We run a robotics laboratory that studies how swarms behave, and we watch many robots at once on a small lit arena.
We need walking microrobots that can feel objects and signal to one another.

1. We need 50 a year. This is a premium product: size and function matter more than cost. A failed robot may be replaced instead of repaired.
2. Over everything, each robot is at most 7.5 mm long, 4.5 mm wide and 4 mm high, and weighs at most 75 mg, like the insects that we compare it with.
3. The floor is smooth and level. The body must clear dust specks 0.25 mm high.
4. Our lamps give 1.4 kW/m² from above. The robot must run for as long as they are on, and never be recharged by hand. Rate it at 1 mW, and at 3.6 V at most to suit our test bench.
5. It must walk ahead and back at 2 mm/s or more, and turn both ways at 15°/s or more.
6. It must feel an object straight ahead, 2 mm high or more, at least 1 mm before any other part reaches it.
7. It must exchange messages with neighbours ahead, behind and on both sides, up to 4 mm away, and know which side a message came from.
8. Our overhead projector sends programs and positions as coded light. All the robots must take them at once, untouched.
9. Staff set the robots down and pick them up with tweezers.

---

**One milliwatt and 0.64 millinewton**

Power comes first. A battery 1 mm thick over the full 7.5 × 4.5 mm is 34 mm³. At about 1 J/mm³ it runs 1 mW for under ten hours, and then somebody must recharge it. So the top of the robot is a solar cell, 3.45 mm square. Its two large fields have 9.3 mm², and 9.3 mm² × 1.4 mW/mm² × 7.5 % = 0.98 mW. Scribed into seven cells, they give 3.6 V for the drives and 1.4 V for the logic. Sensors in two corners read the projector.

At 65 mg the robot weighs 0.64 mN. I want three feet, since three always touch the floor and a fourth would hang free. Two stand 2.5 mm ahead of the middle and one 2.9 mm behind, so the rear foot carries 0.64 × 2.5 / 5.4 = 0.30 mN and each front foot 0.17 mN.

**Legs that ring**

Each leg is a copper strip with a piezo polymer stack glued on top. The stack stretches, the copper doesn't, and the strip bends. There are no bearings or gears. With only 3.6 V, the layers must be thin: fourteen of 2.7 µm each see 1.33 V/µm, where one layer of 38 µm would see a fourteenth of that.

The steady pull is 0.08 MPa × 0.35 mm × 0.038 mm = 1.06 mN. It acts 0.059 mm from the neutral plane, which makes 0.063 µN m. The rear foot's load has a lever of 1.65 mm to its root, or 0.50 µN m. Slow stepping therefore fails by a factor of eight.

So I ring the legs at 25 to 31 kHz, round their resonance at 29 kHz. With an estimated gain of 42 at resonance itself, a first harmonic of 2/π and a factor of 0.35 for the way that the leg swings, the peak is 0.063 × 2/π × 42 × 0.35 = 0.59 µN m. That is enough to unload the rear foot, with only a fifth to spare. But the gaits run beside resonance. At 26 kHz the gain is 1 / (1 − (26/29)²) = 5, and the rear foot gets 0.07 µN m, a seventh of its load. The front feet get about a third of theirs at best. So no foot hops at the frequencies now set. The copper's own spring carries the weight. Driving one front leg and resting the other turns the robot.

A ceramic piezo layer is the alternative. One layer of 20 µm over the same 0.6 mm² has about 0.53 nF, and takes 0.06 mA at 31 kHz. Three legs then use nearly all of the 0.19 mA on the 3.6 V supply. The polymer stack has 0.28 nF and takes 0.031 mA. It also bears handling better.

The feeler is a fourth beam in the same sheet, level, 2.85 mm long and 0.45 mm wide. It swings at its own resonance, and one layer of its stack senses that. A touch damps the signal.

**Stacking it in 4 mm**

The control chip is 2.9 mm square, the infrared module 3 mm square and the main capacitor 3.2 × 1.45 mm. In a row they are 7.35 mm long, and the feeler's 1 mm takes them past 7.5 mm. With the capacitor beside the chip they are 4.35 mm wide, which leaves only 0.15 mm for gaps and edges. So I stack them.

Thirteen lines then run between the decks. Loose wires would mean thirteen tiny joints at each end, so I use one flexible circuit, the backbone, folded into two decks. It is polyimide film with copper tracks, 0.07 mm thick; the program enters it as PET, the nearest film that it could name. Nothing is soldered: silver adhesive cures at 60 °C. The fold has an inner radius of 0.72 mm, ten times the thickness. It consists of two straps 0.85 mm wide, and the rear infrared channel shines out through the 1.7 mm between them.

A layer of capacitors between the decks would add 0.95 mm and, on legs of this length, make the robot 4.3 mm high. The legs leave empty room below, so the capacitors hang there, on a flap folded under the leg module. A plain fold round that 0.198 mm pack would have an inner radius of only 0.1 mm. The neck is therefore thinned to 0.03 mm and swells into a side loop of 0.25 mm inner radius.

**Light in four directions**

Each side has one emitter and one photodiode, so the robot knows where a message came from. Dies stood on edge would need four small boards. I lay them all flat on one FR4 board and turn their light with four mirrors at 45°. The mirrors are the chromed slopes of a pit in a dyed epoxy body, cast over the dies; the program enters PA6 for this epoxy, as it is about as stiff. The module hangs upside down, and the flat rim round the pit is glued to the chip's back.

That glue also locks the large fold. I estimate the straps' spring at 0.21 N mm; on the glue ring's section modulus of 1.6 mm³, less its vent, that is 0.13 MPa, and epoxy holds 2 MPa for good. Epoxy underfill, over a larger area, passes the load on from chip and module to the decks.

**Making fifty**

Fifty a year doesn't pay for punches. The backbone's panel is etched and plated, then laser-cut and folded. The leg module is laser-cut from 0.035 mm copper foil, and its knees are bent bare. The piezo sheet goes on afterwards, so it meets neither laser nor mandrel. Only its 0.025 mm polyimide crosses the knees, at 12 times its thickness. Two laser-cut PET spacers, 0.05 mm thick, clamp the beams' roots and leave them room to swing.

The optical body does need a small polished mould, because its windows must be clear. Cell, chip and piezo sheet are made to order. Dies, resistors and tantalum capacitors are catalogue parts.

**Order of work**

The backbone lies flat on a carrier while chip, infrared module and capacitors go on one face, and the leg module on the other. Then the neck is folded round a 0.5 mm pin and the flap is glued down. Next the large fold is closed on its ring of epoxy. The solar cell goes on last. There are no cables, and nothing can be opened again. Each robot's leg frequencies are tuned while it stands on the floor.

**Check against the brief**

- Quantity: the processes suit 50 a year. Cost: not costed. Repair: none is possible, as allowed.
- Size: met. It is 6.60 mm long from rear foot to feeler tip, 3.96 mm wide with the neck's loop, and 3.35 mm high.
- Mass: met. The pieces' volumes and densities give about 56 mg, and I allow 65 mg, against the limit of 75 mg.
- Dust: met. The main capacitor clears the floor by 0.36 mm, or 0.31 mm with the tallest one of its case size, and the specks are 0.25 mm high.
- Power: the 1 mW is met on paper. The loads are 0.12 mA at 3.6 V and 0.15 mA at 1.4 V, or 0.64 mW out of 0.98 mW. The rated voltage is 3.6 V. Below its full 0.19 mA the cell alone would give more, and at 0.12 mA it would pass the 3.6 V limit. So the control chip has a shunt limiter, which draws the other 0.07 mA and holds this supply at 3.6 V. With all drives at rest it takes the full 0.19 mA, or 0.68 mW, as heat. The 3.6 V limit is met on paper.
- Running without recharging: met while the light is steady. The 1.4 V buffer falls to the core's 1.2 V in 4.7 µF × 0.2 V / 0.15 mA = 6 ms, so a longer shadow stops the robot and erases its program.
- Speed: not met on paper, as no foot hops. My estimates, 2.8 mm/s ahead, 2.5 mm/s back and 25°/s in turns, need that hop. Before release, the drive frequencies must move to within about 0.2 kHz of resonance, and the speeds be worked out again and tested. Even there, the margin at the rear foot is thin, and it rests on the resonance gain.
- Touch: the reach is met. The tip stands 1.17 mm ahead of the front feet and 1.5 mm above the floor. The sensing is to be tested. The feeler is narrow, so an object off to one side meets a foot first.
- Messages: four separate sides, met. The 4 mm range is to be tested; losses in the dyed epoxy may cost some of it.
- Programs by light: provided for by the corner sensors, to be tested.
- Tweezers: met only if the robot is held by its body and let go just above the floor, never pressed down on it. At 300 MPa a copper leg bends for good under about 15 mN at its foot, or 1.5 g. Whether the staff can work so is still to be asked of the laboratory. If not, the legs need thicker foil, and their drive must be worked out again, since a stiffer leg would ring less.

design.py (build123d, millimetres) builds the pieces and their assembly, and ends with product, the parts list, where each made piece names the folder of its shop programs. Its other words: bodies: what moves as one, the first standing still; joins: how the copies of a body hold; order: each copy with the way it comes from, and how far; show: about six seconds of the product at work; limbs: a latch, tab or flap that bends as part of its piece; yearly: how many are made in a year; spec: the ratings, loads, sizes and flows of such a product; drives: what moves each axis; tools: tool points with their payload.

FILE: design.py
"""Microrobot: a solar-powered walker of about 60 mg on three vibrating legs, with a touch needle.

One flexible circuit, the backbone, carries every module; all but the solar cell go on while it lies flat, and it is then folded twice.
The needle points along +x.
"""
from math import cos, pi, radians, sin, tan

from build123d import *


# ---- Contacts
BOND = 0.025  # between a module and the backbone: silver adhesive at its contacts, underfill round them
CONTACT_D, BUMP_D, LAND = 0.16, 0.12, 0.2

# ---- Control chip, face down on the lower deck; its back is the seat of the infrared module
CHIP, CHIP_T = 2.9, 0.15
SIGNAL_BUMP, BUMP_PITCH = (-1.2, 0.85), 0.3  # the first of a row along each side
SUPPLY_BUMP, PROP_BUMP = (-0.45, 0.6), (1.25, 1.25)  # the first of an inner row, well away from the neck; two blind bumps keep the die level

# ---- Infrared module: dies up in its own frame, upside down in the robot
IR, IR_H = 3.0, 1.2
BOARD_T = 0.25  # four layers, for the sake of the fine tracks
PANEL, TOOLING_D, TOOLING_HOLES = 20, 3, [(-7, 0), (7, 0)]  # the board's panel and its two tooling holes, cut away after casting
OPTIC_H = IR_H - BOARD_T
LEDGE, FOOT_H = 0.1, 0.25  # the module is diced through the board and the body's low foot; the windows stand back from that cut
WINDOW_DRAFT = 1
WINDOWS = IR - 2 * LEDGE
RIM = WINDOWS - 2 * (OPTIC_H - FOOT_H) * tan(radians(WINDOW_DRAFT))
PIT_MOUTH, PIT_DEPTH, MIRROR_ANGLE = 2.35, 0.5, 45  # the flat rim round the pit is glued on the chip
SIDES = {"front": 0, "right": 90, "rear": 180, "left": 270}  # each channel is the front one, turned
DIODE, EMITTER, DIE_H = 0.4, 0.25, 0.2
DIE_X, DIE_Y = 0.98, 0.3  # side by side under the middle of their mirror
DIODE_AT, EMITTER_AT = (DIE_X, DIE_Y), (DIE_X, -DIE_Y)
RESISTOR_L, RESISTOR_W, RESISTOR_H, RESISTOR_AT = 0.6, 0.3, 0.23, (0.37, -0.29)  # EIA 0201
SEND_CONTACT, RECEIVE_CONTACT = (0.17, -0.29), (0.77, DIE_Y)  # on the reverse, spread a little for the vias
CORNER = 1.0
CORNER_D = 0.3
WIRE_D, WIRE_LOOP, WIRE_SPAN = 0.025, 0.34, 0.55  # from a die to the corner pad
LOCK_T, VENT = 0.04, 0.3  # the glue line that locks the fold, and its gap for the pit's air

# ---- Leg module: origin between its copper and the piezo sheet, under the middle of the robot
LEG_W, NEEDLE_W = 0.4, 0.45
FOIL, LEG_FILM, LAYERS, LAYER_T = 0.035, 0.025, 14, 0.0027  # copper, the sheet's polyimide with its glue, and stack make a beam of 0.098
STACK_T = round(LAYERS * LAYER_T, 3)
SHEET_T = LEG_FILM + STACK_T
SET_BACK = 0.025  # the sheet ends inside the copper's edges, which leaves room to lay it on
PIN_HOLES = [(0, -1.2), (0, 1.2)]  # the nest's two pins line up copper, sheet and spacers; as wide as the wells
SPACER_T, WELL_D = 0.05, 0.3  # a spacer on each face of the base, and its wells for the contacts
LEG_ANGLE = 55
KNEE_R, KNEE_CLEAR = 0.3, 0.05  # only the polyimide crosses the knee, at 12 times its thickness; the stacks end short of it
LEG_Y, NEEDLE_L = 1.4, 2.85
BASE_W = 2 * LEG_Y + LEG_W
FRONT_ROOT, REAR_ROOT, THIGH = 0.87, -1.2, 0.5  # the base lies between the roots; a leg runs level from there to the knee
POINT_L, POINT_W = 0.32, 0.05
SWING = 2  # degrees each way, as far as a beam stays elastic
# The piezo sheet's contacts. Each is joined to a via of the backbone, straight under the chip's bump of that name
FRONT_CONTACT, CONTACT_PITCH = (0.55, 0.25), 0.5  # the first of a row behind the front roots; the spacer's webs keep their silver apart
FRONT_ROW = ("left drive", "needle drive", "needle sense", "right drive")
STACK_CONTACTS = {**{net: (FRONT_CONTACT[0], FRONT_CONTACT[1] - k * CONTACT_PITCH) for k, net in enumerate(FRONT_ROW)},
                  "rear drive": (-0.85, -0.15), "ground": (0, 0)}

# ---- Backbone: origin under the middle of the lower deck
FILM = 0.07
DECK_W, LOWER_END, UPPER_END = 3.4, 1.6, 1.7
DECK_Z = 1.6  # above the floor
STRAP_W = 0.85  # the rear channel shines out between the two straps
FOLD_X = -1.45  # the straps leave the decks at the chip's rear edge, and pass the board's edge with the bond's room
GAP = BOND + CHIP_T + LOCK_T + IR_H + BOND  # between the decks; the straps bend at over 10 times their thickness
TOP = FILM + GAP + FILM
FLAP_GAP = SPACER_T + SHEET_T + FOIL + SPACER_T
NECK_W, NECK_T, NECK_R, NECK_FLARE = 1.3, 0.03, 0.25, 33
NECK_ROOT, NECK_LEAD, RELIEF = 1.55, 0.05, 0.2  # it leaves deck and flap straight, from a notch that frees both its edges
LOOP_R = NECK_R + NECK_T / 2
LOOP_RISE = LOOP_R - (FLAP_GAP + FILM) / 2  # over the deck, and as much under the flap; it stays below the left window
LOOP_SLOPE = (LOOP_RISE - 2 * LOOP_R * (1 - cos(radians(NECK_FLARE)))) / sin(radians(NECK_FLARE))  # the straight between flare and loop
TONGUE_X, TONGUE_Y, TONGUE_L = -1.7, -0.7, 2.5  # the flap is as large as the store capacitor, with a tongue for the buffers

# ---- Solar cell: two large and three small fields, and a light sensor at two corners
CELL, CELL_BASE, FIELD_T = 3.45, 0.1, 0.04  # the glass is bonded over its whole face; the fields are thin films on it, drawn in relief
SCRIBE, SCRIBES_Y = 0.08, (-1.2, 0.34)
SMALL_L, SMALL_PITCH, SMALL_FIELDS = 0.75, 1.0, 3
SENSOR, SENSOR_ARM = 0.48, 0.26
NOTCH = ((0.75, 0.32), (0.5, 0.55))  # in the far field, round its sensor
CELL_CONTACTS = {"low supply": (-1.2, 1.5), "high supply": (1.4, 1.25), "ground": (0, 0),
                 "rear sensor": (-1.2, -1.5), "front sensor": (1.4, -1.25)}

# ---- Capacitors: length, width, height, end cap, and the margin round a cap's bed of silver adhesive
STORE = (3.2, 1.45, 0.95, 0.45, 0.2)  # EIA 3216-10; its place takes the largest, 3.4 x 1.8 x 1.0
BUFFER = (1.0, 0.5, 0.5, 0.22, 0.02)  # EIA 1005; their places take the largest, 1.2 x 0.7
CAP_STEP, CAP_ROUND = 0.02, 0.06  # the caps stand proud of the case, and their end edges are rounded
BUFFER_X, BUFFER_YS = -1.35, (-0.1, 1.2)  # for 1.2 V and 1.4 V; the ends that face each other are both ground

# ---- Heights above the floor
CHIP_Z = DECK_Z + FILM + BOND
RIM_Z = CHIP_Z + CHIP_T + LOCK_T  # the mouth of the mirror pit
CELL_Z = DECK_Z + TOP + BOND
LEG_Z = DECK_Z - SPACER_T - SHEET_T
CAP_Z = DECK_Z - FLAP_GAP - FILM - BOND
SHIN = (LEG_Z - KNEE_R + (KNEE_R - FOIL) * cos(radians(LEG_ANGLE))) / sin(radians(LEG_ANGLE))

LOW = (Align.CENTER, Align.CENTER, Align.MIN)
HIGH = (Align.CENTER, Align.CENTER, Align.MAX)
UP, DOWN = (0, 0, 1), (0, 0, -1)


# ---------------------------------------------------------------- places of the contacts
def turned(point, angle):
    x, y = point
    return x * cos(radians(angle)) - y * sin(radians(angle)), x * sin(radians(angle)) + y * cos(radians(angle))


def infrared_contact(point, side):
    """Where a contact of the upside-down infrared board meets the upper deck."""
    x, y = turned(point, SIDES[side])
    return x, -y


def bump_row(first, way, nets):
    """Bumps along the chip's left (1) or right (-1) side, from the rear."""
    return {net: (first[0] + k * BUMP_PITCH, way * first[1]) for k, net in enumerate(nets)}


SIGNALS = {1: ("rear receive", "left send", "front send", "left receive"), -1: ("right receive", "rear send", "right send", "front receive")}
SUPPLIES = {1: ("low supply", "high supply", "ground", "core supply"), -1: ("rear sensor", "front sensor")}
SIGNAL_BUMPS = bump_row(SIGNAL_BUMP, 1, SIGNALS[1]) | bump_row(SIGNAL_BUMP, -1, SIGNALS[-1])
SUPPLY_BUMPS = bump_row(SUPPLY_BUMP, 1, SUPPLIES[1]) | bump_row(SUPPLY_BUMP, -1, SUPPLIES[-1])
PROP_BUMPS = [(PROP_BUMP[0], way * PROP_BUMP[1]) for way in (-1, 1)]
BUMPS = [*SIGNAL_BUMPS.values(), *SUPPLY_BUMPS.values(), *STACK_CONTACTS.values(), *PROP_BUMPS]
BOARD_CONTACTS = {f"{side} {job}": infrared_contact(point, side) for side in SIDES for job, point in (("send", SEND_CONTACT), ("receive", RECEIVE_CONTACT))}
BOARD_GROUNDS = [infrared_contact((CORNER, CORNER), side) for side in SIDES]


# ---------------------------------------------------------------- backbone
FOLD_AXIS = Axis((FOLD_X, 0, TOP / 2), (0, 1, 0))
NECK_AXIS = Axis((0, NECK_ROOT + NECK_LEAD + LOOP_R, -FLAP_GAP / 2), (-1, 0, 0))


def deck_sketch(end):
    with BuildSketch() as sketch:
        with Locations((FOLD_X, 0)):
            Rectangle(end - FOLD_X, DECK_W, align=(Align.MIN, Align.CENTER))
    return sketch.sketch


def notched(outline):
    """An outline, less the notch that the neck leaves it by."""
    with BuildSketch() as sketch:
        add(outline)
        with Locations((0, NECK_ROOT)):
            Rectangle(NECK_W + 2 * RELIEF, DECK_W, align=(Align.CENTER, Align.MIN), mode=Mode.SUBTRACT)
    return sketch.sketch


def flap_sketch():
    with BuildSketch() as sketch:
        Rectangle(STORE[1], STORE[0])
        with Locations((TONGUE_X, TONGUE_Y)):
            Rectangle(-TONGUE_X - STORE[1] / 2, TONGUE_L, align=Align.MIN)
    return notched(sketch.sketch)


def neck_sketch():
    """The loop, seen along x, from the lower deck round to the flap."""
    with BuildSketch() as sketch:
        with BuildLine():
            run = PolarLine((NECK_ROOT, FILM / 2), NECK_LEAD, 0)
            for angle, straight in ((NECK_FLARE, LOOP_SLOPE), (-180 - 2 * NECK_FLARE, LOOP_SLOPE), (NECK_FLARE, NECK_LEAD)):
                arc = JernArc(run @ 1, run % 1, LOOP_R, angle)
                run = Line(arc @ 1, arc @ 1 + (arc % 1) * straight)
            offset(amount=NECK_T / 2)
        make_face()
    return sketch.sketch


def make_backbone():
    with BuildPart() as film:
        for outline, z in ((notched(deck_sketch(LOWER_END)), 0), (deck_sketch(UPPER_END), TOP - FILM), (flap_sketch(), -FLAP_GAP - FILM)):
            extrude(Pos(0, 0, z) * outline, FILM, dir=UP)
        with BuildSketch(Plane.YZ.offset(FOLD_X)):
            with Locations((0, FILM / 2)), GridLocations(DECK_W - STRAP_W, 0, 2, 1):
                Rectangle(STRAP_W, FILM)
        revolve(axis=FOLD_AXIS, revolution_arc=180)
        extrude(Plane.YZ * neck_sketch(), NECK_W / 2, both=True)
    return film.part


def underfill(size, contacts, d):
    """Epoxy that is drawn in under a square module, round its contacts, as far as the deck is flat."""
    with BuildPart() as layer:
        with BuildSketch():
            Rectangle(size, size)
            add(deck_sketch(UPPER_END), mode=Mode.INTERSECT)
            with Locations(*contacts):
                Circle(d / 2, mode=Mode.SUBTRACT)
        extrude(amount=BOND)
    return layer.part


def make_chip_underfill():
    return underfill(CHIP, BUMPS, BUMP_D)


def make_board_underfill():
    return underfill(IR, [*BOARD_CONTACTS.values(), *BOARD_GROUNDS], LAND)


def make_cell_underfill():
    return underfill(CELL, CELL_CONTACTS.values(), CONTACT_D)


# ---------------------------------------------------------------- supply and control
def make_solar_cell():
    edge, (near_y, far_y) = CELL / 2, SCRIBES_Y
    with BuildPart() as cell:
        Box(CELL, CELL, CELL_BASE, align=LOW)
        with BuildSketch(Plane.XY.offset(CELL_BASE)):
            with Locations((0, near_y + SCRIBE / 2)):  # the two large fields
                Rectangle(CELL, edge - near_y - SCRIBE / 2, align=(Align.CENTER, Align.MIN))
            with Locations((0, far_y)):
                Rectangle(CELL, SCRIBE, mode=Mode.SUBTRACT)
            with Locations((-edge, edge)):
                for size in NOTCH:
                    Rectangle(*size, align=(Align.MIN, Align.MAX), mode=Mode.SUBTRACT)
            with Locations(*((-edge + k * SMALL_PITCH, -edge) for k in range(SMALL_FIELDS))):  # the small fields
                Rectangle(SMALL_L, edge + near_y - SCRIBE / 2, align=Align.MIN)
            with Locations(Location((edge, -edge, 0), 90), Location((-edge, edge, 0), 270)):  # the light sensors
                Rectangle(SENSOR, SENSOR_ARM, align=Align.MIN)
                Rectangle(SENSOR_ARM, SENSOR, align=Align.MIN)
        extrude(amount=FIELD_T)
        with Locations(*CELL_CONTACTS.values()):
            Cylinder(CONTACT_D / 2, BOND, align=HIGH)
    return cell.part


def make_control_chip():
    with BuildPart() as chip:
        Box(CHIP, CHIP, CHIP_T, align=LOW)
        with Locations(*BUMPS):
            Cylinder(BUMP_D / 2, BOND, align=HIGH)
    return chip.part


def bed(length, width, height, cap, margin):
    """The joint under a capacitor's end cap: its distance from the middle, and its size."""
    return (length - cap - margin) / 2, (width - 2 * margin, cap - margin)


def capacitor(length, width, height, cap, margin):
    """A chip capacitor along y, hanging from z = 0, with a metal cap at each end."""
    offset, size = bed(length, width, height, cap, margin)
    with BuildPart() as chip:
        with Locations((0, 0, -CAP_STEP)):
            Box(width - 2 * CAP_STEP, length - 2 * cap, height - 2 * CAP_STEP, align=HIGH)
        with GridLocations(0, length - cap, 1, 2):
            Box(width, cap, height, align=HIGH)
        ends = chip.edges().filter_by(Axis.Z).group_by(Axis.Y)
        fillet(ends[0] + ends[-1], CAP_ROUND)
        with GridLocations(0, 2 * offset, 1, 2):  # the silver adhesive on its lands is drawn with it
            Box(*size, BOND, align=LOW)
    return chip.part


def make_store_capacitor():
    return capacitor(*STORE)


def make_buffer_capacitor():
    return capacitor(*BUFFER)


# ---------------------------------------------------------------- infrared module
def make_infrared_board():
    with BuildPart() as board:
        Box(IR, IR, BOARD_T, align=LOW)
    return board.part


def panel_sketch():
    with BuildSketch() as sketch:
        Rectangle(PANEL, PANEL)
        with Locations(*TOOLING_HOLES):
            Circle(TOOLING_D / 2, mode=Mode.SUBTRACT)
    return sketch.sketch


def make_photodiode():
    with BuildPart() as die:
        Box(DIODE, DIODE, DIE_H, align=LOW)
    return die.part


def make_emitter():
    with BuildPart() as die:
        Box(EMITTER, EMITTER, DIE_H, align=LOW)
    return die.part


def make_resistor():
    with BuildPart() as resistor:
        Box(RESISTOR_L, RESISTOR_W, RESISTOR_H, align=LOW)
    return resistor.part


def make_bond_wire():
    """A loop along +x, from the top of a die down to the board's ground."""
    with BuildPart() as wire:
        with BuildLine(Plane.XZ) as loop:
            ThreePointArc((0, DIE_H), (WIRE_SPAN / 3, WIRE_LOOP), (WIRE_SPAN, 0))
        with BuildSketch(Plane(loop.line @ 0, z_dir=loop.line % 0)):
            Circle(WIRE_D / 2)
        sweep()
        with Locations((0, 0, DIE_H), (WIRE_SPAN, 0, 0)):  # the two bonds
            Box(4 * WIRE_D, 4 * WIRE_D, WIRE_D, align=HIGH, mode=Mode.SUBTRACT)
            Cylinder(1.5 * WIRE_D, WIRE_D, align=LOW)
    return wire.part


def round_board(place):
    return [Rot(0, 0, angle) * place for angle in SIDES.values()]


# Places in the frame of the optical body, whose origin is on the board's face
BOARD_PLACE = Pos(0, 0, -BOARD_T)
DIODE_PLACES = round_board(Pos(*DIODE_AT))
EMITTER_PLACES = round_board(Pos(*EMITTER_AT))
RESISTOR_PLACES = round_board(Pos(*RESISTOR_AT))
WIRE_PLACES = round_board(Pos(*DIODE_AT) * Rot(0, 0, 90)) + round_board(Pos(*EMITTER_AT) * Rot(0, 0, -90))


def embedded():
    """What the optical body is cast round, each in its place."""
    # The thin resin flows round the 25 um bond wires as well; their channels aren't drawn
    kinds = [(make_photodiode(), DIODE_PLACES), (make_emitter(), EMITTER_PLACES),
             (make_resistor(), RESISTOR_PLACES)]
    return [place * piece for piece, places in kinds for place in places]


def optical_outside():
    with BuildPart() as body:
        Box(IR, IR, FOOT_H, align=LOW)
        with BuildSketch(Plane.XY.offset(FOOT_H)):  # the four windows
            Rectangle(WINDOWS, WINDOWS)
        extrude(amount=OPTIC_H - FOOT_H, taper=WINDOW_DRAFT)
        with BuildSketch(Plane.XY.offset(OPTIC_H)):  # the mirror pit
            Rectangle(PIT_MOUTH, PIT_MOUTH)
        extrude(amount=-PIT_DEPTH, taper=MIRROR_ANGLE, mode=Mode.SUBTRACT)
    return body.part


def make_optical_body():
    # The four slopes of the pit carry a sputtered film of chromium, the mirrors; the rim is masked and stays bare
    with BuildPart() as body:
        add(optical_outside())
        for insert in embedded():
            add(insert, mode=Mode.SUBTRACT)
    return body.part


def make_locking_drop():
    # Rigid epoxy between the body's bare rim and the chip's bare back; glass beads in it set the line, and none lies on a mirror
    # It bears the straps' spring, 0.21 N mm, at 0.13 MPa, where epoxy holds 2 for good; the underfills pass that on to the decks
    with BuildPart() as line:
        with BuildSketch():
            Rectangle(RIM, RIM)
            Rectangle(PIT_MOUTH, PIT_MOUTH, mode=Mode.SUBTRACT)
            Rectangle(RIM, VENT, align=(Align.MAX, Align.CENTER), mode=Mode.SUBTRACT)  # at the rear, where the line is pressed
        extrude(amount=LOCK_T)
    return line.part


# ---------------------------------------------------------------- leg module
# Each leg: its root, its place across, and the way it points
LEGS = {"right leg": (FRONT_ROOT, -LEG_Y, 1), "left leg": (FRONT_ROOT, LEG_Y, 1), "rear leg": (REAR_ROOT, 0, -1)}
LEG_PLACES = [Location((x, y, 0), 90 - 90 * way) for x, y, way in LEGS.values()]
KNEE_AXIS = Axis((THIGH, 0, -KNEE_R), (0, 1, 0))
SHIN_PLANE = Plane(Pos(THIGH, 0, -KNEE_R) * Rot(0, LEG_ANGLE, 0) * Pos(0, 0, KNEE_R))


def shin_outline():
    side = [(0, LEG_W / 2), (SHIN - POINT_L, LEG_W / 2), (SHIN, POINT_W / 2)]
    return [(x, -y) for x, y in side] + side[::-1]


def strip(start, end, width):
    with BuildSketch() as sketch:
        with Locations((start, 0)):
            Rectangle(end - start, width, align=(Align.MIN, Align.CENTER))
    return sketch.sketch


def leg_layer(z, thickness, width, shin):
    """One layer of a leg, from its root at the origin along +x: thigh, knee and shin."""
    with BuildPart() as layer:
        extrude(Pos(0, 0, z) * strip(0, THIGH, width), thickness, dir=UP)
        revolve(layer.faces().sort_by(Axis.X)[-1], KNEE_AXIS, LEG_ANGLE)
        extrude(SHIN_PLANE.offset(z) * shin, thickness, dir=SHIN_PLANE.z_dir)
    return layer.part


def shin_sketch():
    with BuildSketch() as sketch:
        Polygon(*shin_outline(), align=None)
    return sketch.sketch


def base_sketch():
    # It backs the capacitors' flap and its tongue
    with BuildSketch() as sketch:
        with Locations((FRONT_ROOT, BASE_W / 2)):
            Rectangle(FRONT_ROOT + STORE[1] / 2, BASE_W, align=Align.MAX)
            Rectangle(FRONT_ROOT - REAR_ROOT, BASE_W / 2 - TONGUE_Y, align=Align.MAX)
        with Locations(*PIN_HOLES):
            Circle(WELL_D / 2, mode=Mode.SUBTRACT)
    return sketch.sketch


def needle_sketch(inset=0):
    return strip(FRONT_ROOT, FRONT_ROOT + NEEDLE_L - inset, NEEDLE_W - 2 * inset)


def make_leg_module():
    # Rolled copper foil: the beams' spring, which keeps the knees' angle and is the foot. It is cut and bent bare, before the piezo sheet goes on
    leg = leg_layer(-FOIL, FOIL, LEG_W, shin_sketch())
    with BuildPart() as module:
        extrude(Pos(0, 0, -FOIL) * (base_sketch() + needle_sketch()), FOIL, dir=UP)
        with Locations(*LEG_PLACES):
            add(leg)
    return module.part


def make_leg_stack():
    """A leg's tail of the piezo sheet: its polyimide, with a flat stack on the thigh and another on the shin."""
    # Two 3 um copper tracks, drive and ground, run in the middle of the polyimide and join the stacks across the knee, strained by 0.5 %
    width, end = LEG_W - 2 * SET_BACK, SHIN - POINT_L
    with BuildPart() as tail:
        add(leg_layer(0, LEG_FILM, width, strip(0, end, width)))
        for plane, outline in ((Plane.XY, strip(0, THIGH - KNEE_CLEAR, width)), (SHIN_PLANE, strip(KNEE_CLEAR, end, width))):
            extrude(plane.offset(LEG_FILM) * outline, STACK_T, dir=plane.z_dir)
    return tail.part


def make_needle_stack():
    with BuildPart() as stack:
        extrude(needle_sketch(SET_BACK), SHEET_T, dir=UP)
    return stack.part


def make_stack_root():
    """The fixed middle of the piezo sheet: each beam's drive track ends at its own contact, and all grounds at one."""
    with BuildPart() as root:
        extrude(base_sketch(), SHEET_T, dir=UP)
        with Locations((0, 0, SHEET_T)), Locations(*STACK_CONTACTS.values()):  # with the silver adhesive in the spacer's wells
            Cylinder(WELL_D / 2, SPACER_T, align=LOW)
    return root.part


def make_spacer():
    # Glued over its whole face; its edges clamp the beams' roots, and its thickness is their room to swing
    with BuildPart() as spacer:
        with BuildSketch():
            add(base_sketch())
            with Locations(*STACK_CONTACTS.values()):
                Circle(WELL_D / 2, mode=Mode.SUBTRACT)
        extrude(amount=SPACER_T)
    return spacer.part


if __name__ == "__main__":
    legs = Pos(0, 0, LEG_Z)
    optic = Pos(0, 0, RIM_Z + OPTIC_H) * Rot(180, 0, 0)
    assembly = Compound(children=[
        Pos(0, 0, DECK_Z) * make_backbone(),  # Backbone-1
        Pos(0, 0, CELL_Z) * make_solar_cell(),  # Solar cell-1
        Pos(0, 0, CELL_Z - BOND) * make_cell_underfill(),  # Cell underfill-1
        Pos(0, 0, CHIP_Z) * make_control_chip(),  # Control chip-1
        Pos(0, 0, CHIP_Z - BOND) * make_chip_underfill(),  # Chip underfill-1
        Pos(0, 0, CAP_Z) * make_store_capacitor(),  # Store capacitor-1
        *[Pos(BUFFER_X, y, CAP_Z) * make_buffer_capacitor() for y in BUFFER_YS],  # Buffer capacitor
        optic * BOARD_PLACE * make_infrared_board(),  # Infrared board-1
        Pos(0, 0, RIM_Z + IR_H) * make_board_underfill(),  # Board underfill-1
        optic * make_optical_body(),  # Optical body-1
        *[optic * place * make_photodiode() for place in DIODE_PLACES],  # Photodiode
        *[optic * place * make_emitter() for place in EMITTER_PLACES],  # Emitter
        *[optic * place * make_resistor() for place in RESISTOR_PLACES],  # Resistor
        *[optic * place * make_bond_wire() for place in WIRE_PLACES],  # Bond wire
        Pos(0, 0, RIM_Z - LOCK_T) * make_locking_drop(),  # Locking drop-1
        legs * make_leg_module(),  # Leg module-1
        legs * make_stack_root(),  # Stack root-1
        *[legs * place * make_leg_stack() for place in LEG_PLACES],  # Leg stack
        legs * make_needle_stack(),  # Needle stack-1
        *[Pos(0, 0, z) * make_spacer() for z in (DECK_Z - SPACER_T, DECK_Z - FLAP_GAP)],  # Spacer
    ])


# ---------------------------------------------------------------- product
def copies(name, count):
    return [f"{name}-{k}" for k in range(1, count + 1)]


def made(name, material, finish, **more):
    return {"folder": name.lower().replace(" ", "_"), "material": material, "finish": finish, **more}


def bought(sold_as, material, finish, shape, density, **more):
    """A bought piece, weighed by its density in g/cm3."""
    return {"bought": sold_as, "material": material, "finish": finish, "grams": shape.volume * density / 1000, **more}


def one_by_one(names, way, travel):
    return [{"put": [name], "from": way, "travel": travel} for name in names]


def poured(name):
    return {"put": [name], "in_place": "poured"}


def folded_in(names, axis, angle):
    """What lies on a part of the backbone swings into its place as that part is folded."""
    return {"put": names, "turn": {"at": list(axis.position + Vector(0, 0, DECK_Z)), "axis": list(axis.direction), "angle": angle}, "from": UP, "travel": 2}


def beam(name, root_x, y, way, stack):
    """A beam of the leg module; a positive angle lowers its tip."""
    x0, x1 = sorted((root_x, root_x + way * (NEEDLE_L + LEG_W)))
    return {"name": name, "of": "Leg module-1", "box": [[x0, y - LEG_W, -DECK_Z], [x1, y + LEG_W, SHEET_T]],
            "at": [root_x, y, LEG_Z], "axis": [0, way, 0], "range": [-SWING, SWING], "with": [stack]}


def ring(beats, **phases):
    """The named beams swing to and fro."""
    swings = [*[1, -1] * beats, 0]
    return [{"move": {name.replace("_", " "): way * phase * SWING for name, phase in phases.items()}, "seconds": 0.2} for way in swings]


BROWN, GREY, DARK = "#553822 plastic", "#4c4c50 plastic", "#2e3030 plastic"
PIEZO = "piezo film actuator with four beams, P(VDF-TrFE) on polyimide, 14 layers, 3.6 V, one sensing layer"

CAPACITORS = ["Store capacitor-1", *copies("Buffer capacitor", 2)]
ON_BOARD = [*copies("Resistor", 4), *copies("Photodiode", 4), *copies("Emitter", 4), *copies("Bond wire", 8)]
STACKS = [*copies("Leg stack", 3), "Needle stack-1"]
UNDERFILLS = {"Control chip-1": "Chip underfill-1", "Infrared board-1": "Board underfill-1", "Solar cell-1": "Cell underfill-1"}
BEAMS = [beam(name, *root, stack) for (name, root), stack in zip({**LEGS, "needle": (FRONT_ROOT, 0, 1)}.items(), STACKS)]

VOLTS, D31, MODULUS, Q = 3.6, 20e-9, 3000, 42  # V, mm/V, MPa
NEUTRAL = 0.015  # a beam's neutral plane lies so far under the piezo sheet, in the copper
# A leg with its foot on the floor resonates at 29 kHz. There the peak moment, 0.59 uN m on a lever of 1.65 mm, shakes a foot by
# 0.36 mN, against the 0.17 that each front foot carries and the rear one's 0.30. The gaits run a little beside resonance, where
# the gain is lower, so the hop is to be tested, and the speeds are estimates. Under resonance the feet push the robot ahead at
# 2.8 mm/s. Above resonance the front
# feet's push turns round, and it backs at 2.5 mm/s. A foot that rests holds the floor, and the robot turns about it, at 25 deg/s.
# Each robot's frequencies are tuned while it stands on the arena's floor, and set in its program.
GAITS = {"ahead": (25000, 25000, 26000), "left": (25000, 0, 26000), "right": (0, 25000, 26000), "back": (31000, 31000, 25000)}  # Hz: right, left, rear
# Width, Hz, degrees each way, and the mode's factor on the moment at the root; the needle rings in its first mode, which the chip tracks
RINGING = [*((LEG_W, hertz, 0.04, 0.35) for hertz in GAITS["ahead"]), (NEEDLE_W, 3200, 0.4, 1.35)]


def drive(limb, stack, width, hertz, degrees, factor):
    """A stack stretches by d31 x the field and pulls beside the beam's neutral plane: that steady moment is its rating.
    Resonance raises the square wave's first harmonic by Q, which is the peak, and lifts a foot against its 0.3 mN."""
    pull = MODULUS * D31 * VOLTS / LAYER_T * (width - 2 * SET_BACK) * STACK_T
    steady = pull * (NEUTRAL + LEG_FILM + STACK_T / 2) / 1000
    return {"joint": limb["name"], "by": ["Stack root-1", stack], "rated": round(steady, 9),
            "peak": round(steady * 2 / pi * Q * factor, 7), "speed": round(2 * pi * hertz * degrees, -3)}


# Electrics. The backbone's tracks take the place of cables; all contacts are joined by silver adhesive, cured at 60 C,
# which the film and the poled stacks bear.
#   Source: the arena's lamps, 1.4 kW/m2. Fine scribes split the near large field into four cells of 1.26 mm2 and the far one
#   into three of 1.43 mm2; each gives 0.72 V and 0.15 mA/mm2 (7.5 %). The scribes are too fine to see
#   3.6 V, 0.19 mA: five cells in series, high supply track, store capacitor, chip (leg, needle and emitter drivers: 0.12 mA in all; its shunt limiter draws the rest and holds 3.6 V)
#   1.4 V, 0.21 mA: the other two cells, low supply track, second buffer, chip (regulator: 0.15 mA)
#   1.2 V, 0.15 mA: the chip's regulator, core supply track, first buffer
#   0 V: ground track, to the cell, the chip, the infrared board's corners, the three capacitors and the piezo sheet
#   Legs, 0.28 nF and 0.031 mA each at most, and needle, 0.006 mA: a driver of the chip each, by the via between its bump and the stack's contact; so too the sensing layer
#   Emitters, one at a time, 1 mA for 60 us in 3 ms (0.02 mA) from the store capacitor: the four send tracks, each through 2.2 kOhm
#   Light sensors (program and position): the far corner by the rear sensor track; the near corner and the small fields by the front one
#   There is no switch, fuse, brake or stop button: the cell gives under 1 mA into a short, and darkness stops the robot.
product = {
    "name": "Microrobot",
    "yearly": 50,
    "pieces": {
        "Backbone": made("Backbone", "PET", BROWN, flexible=True),
        "Infrared board": made("Infrared board", "FR4", "#3c3c40 plastic"),
        "Optical body": made("Optical body", "PA6", "#08080a plastic", inside="chrome"),
        "Leg module": made("Leg module", "copper", BROWN, flexible=True),
        "Spacer": made("Spacer", "PET", BROWN, flexible=True),
        # Cell and chip are made to order by thin-film and CMOS foundries, and listed as bought units
        "Solar cell": bought("amorphous silicon solar cell 3.6 V and 1.4 V, 1 mW, with two light sensors", "glass", GREY, make_solar_cell(), 2.5),
        "Control chip": bought("bare CMOS controller die, 8051 core, 3.6 V piezo drivers and shunt limiter, 1 mW", "silicon", DARK, make_control_chip(), 2.33),
        "Store capacitor": bought("tantalum chip capacitor 47 uF 6.3 V, case 3216-10", "tantalum", DARK, make_store_capacitor(), 6),
        "Buffer capacitor": bought("tantalum chip capacitor 4.7 uF 3 V, case 1005-06", "tantalum", DARK, make_buffer_capacitor(), 6),
        "Photodiode": bought("silicon PIN photodiode die 0.4 x 0.4", "silicon", "#1c2450 plastic", make_photodiode(), 2.33),
        "Emitter": bought("infrared emitter die 880 nm, 1.3 V, 20 mA at most", "gallium arsenide", "#3050a0 plastic", make_emitter(), 5.3),
        "Resistor": bought("chip resistor 2.2 kOhm, EIA 0201", "ceramic", "black plastic", make_resistor(), 3.6),
        "Bond wire": bought("aluminium bond wire 25 um", "aluminium", "aluminium", make_bond_wire(), 2.7),
        # The shop has no thin-film line, so the piezo sheet is made to order: one flat piece, built up on its polyimide, plasma-etched and poled
        "Stack root": bought(PIEZO, "PVDF", GREY, make_stack_root(), 1.9, flexible=True),
        "Leg stack": bought(PIEZO, "PVDF", GREY, make_leg_stack(), 1.9, flexible=True),
        "Needle stack": bought(PIEZO, "PVDF", GREY, make_needle_stack(), 1.9, flexible=True),
        # Bought as liquid or paste, and drawn as they cure
        "Chip underfill": bought("epoxy underfill resin", "resin", "black plastic", make_chip_underfill(), 1.6),
        "Board underfill": bought("epoxy underfill resin", "resin", "black plastic", make_board_underfill(), 1.6),
        "Cell underfill": bought("epoxy underfill resin", "resin", "black plastic", make_cell_underfill(), 1.6),
        "Locking drop": bought("black two-part epoxy resin with 40 um spacer beads", "resin", "black plastic", make_locking_drop(), 1.2),
    },
    "bodies": {"body": ["Backbone-1"]},
    "joins": [
        *([layer, other, "glue"] for module, layer in UNDERFILLS.items() for other in (module, "Backbone-1")),
        *([copy, "Backbone-1", "glue"] for copy in (*CAPACITORS, *copies("Spacer", 2))),
        *(["Optical body-1", insert, "overmould"] for insert in ("Infrared board-1", *ON_BOARD)),
        *(["Locking drop-1", other, "glue"] for other in ("Control chip-1", "Optical body-1")),
        *([layer, "Leg module-1", "glue"] for layer in ("Stack root-1", *STACKS, "Spacer-2")),
        ["Spacer-1", "Stack root-1", "glue"],
    ],
    "limbs": BEAMS,
    "drives": [drive(limb, stack, *mode) for limb, stack, mode in zip(BEAMS, STACKS, RINGING)],
    "tools": [{"on": "Needle stack-1", "at": [FRONT_ROOT + NEEDLE_L, 0, LEG_Z], "payload_kg": 1e-6}],
    # The backbone lies flat on a pocketed carrier while its modules are placed from above, one face after the other, and cured.
    # The infrared module and the capacitors go on with the chip, but are listed with the fold that brings them into place
    "order": [
        {"group": "infrared module", "steps": [
            {"put": ["Infrared board-1"]},
            *one_by_one(ON_BOARD, DOWN, 2),  # the bonder forms the wires
            poured("Optical body-1"),  # cast, sputtered and diced on the board's panel
            poured("Board underfill-1"),  # once the module stands on the flat upper deck
        ]},
        {"group": "legs", "steps": [
            {"put": ["Leg module-1"]},  # already cut and bent; it lies on a nest of its own shape, over two pins
            {"put": ["Stack root-1", *STACKS], "from": UP, "travel": 3},  # over the same pins; a soft pad folds the tails down on wet epoxy, cured at 60 C
            {"put": ["Spacer-1"], "from": UP, "travel": 1},
            {"put": ["Spacer-2"], "from": DOWN, "travel": 3},
        ]},
        {"put": ["Backbone-1"]},
        {"put": ["Control chip-1"], "from": UP, "travel": 3},
        poured("Chip underfill-1"),
        {"put": ["@legs"], "from": DOWN, "travel": 3},
        folded_in(CAPACITORS, NECK_AXIS, -180),  # the neck goes round a 0.5 pin, and the flap is glued down on the lower spacer
        poured("Locking drop-1"),
        folded_in(["@infrared module"], FOLD_AXIS, -180),  # a weight holds its rim on the chip while the epoxy cures
        {"put": ["Solar cell-1"], "from": UP, "travel": 2},  # last, with the robot on its store capacitor and its legs free
        poured("Cell underfill-1"),
    ],
    "show": [
        *ring(4, right_leg=1, left_leg=1, rear_leg=-1, needle=1),  # walks ahead, feeling its way
        *ring(2, needle=1),  # stops and probes
        *ring(3, right_leg=1, rear_leg=-1),  # turns left
        *ring(3, left_leg=1, rear_leg=-1),  # turns right
    ],
    "spec": {"grams": 0.065, "volts": VOLTS, "watts": 0.001},
}
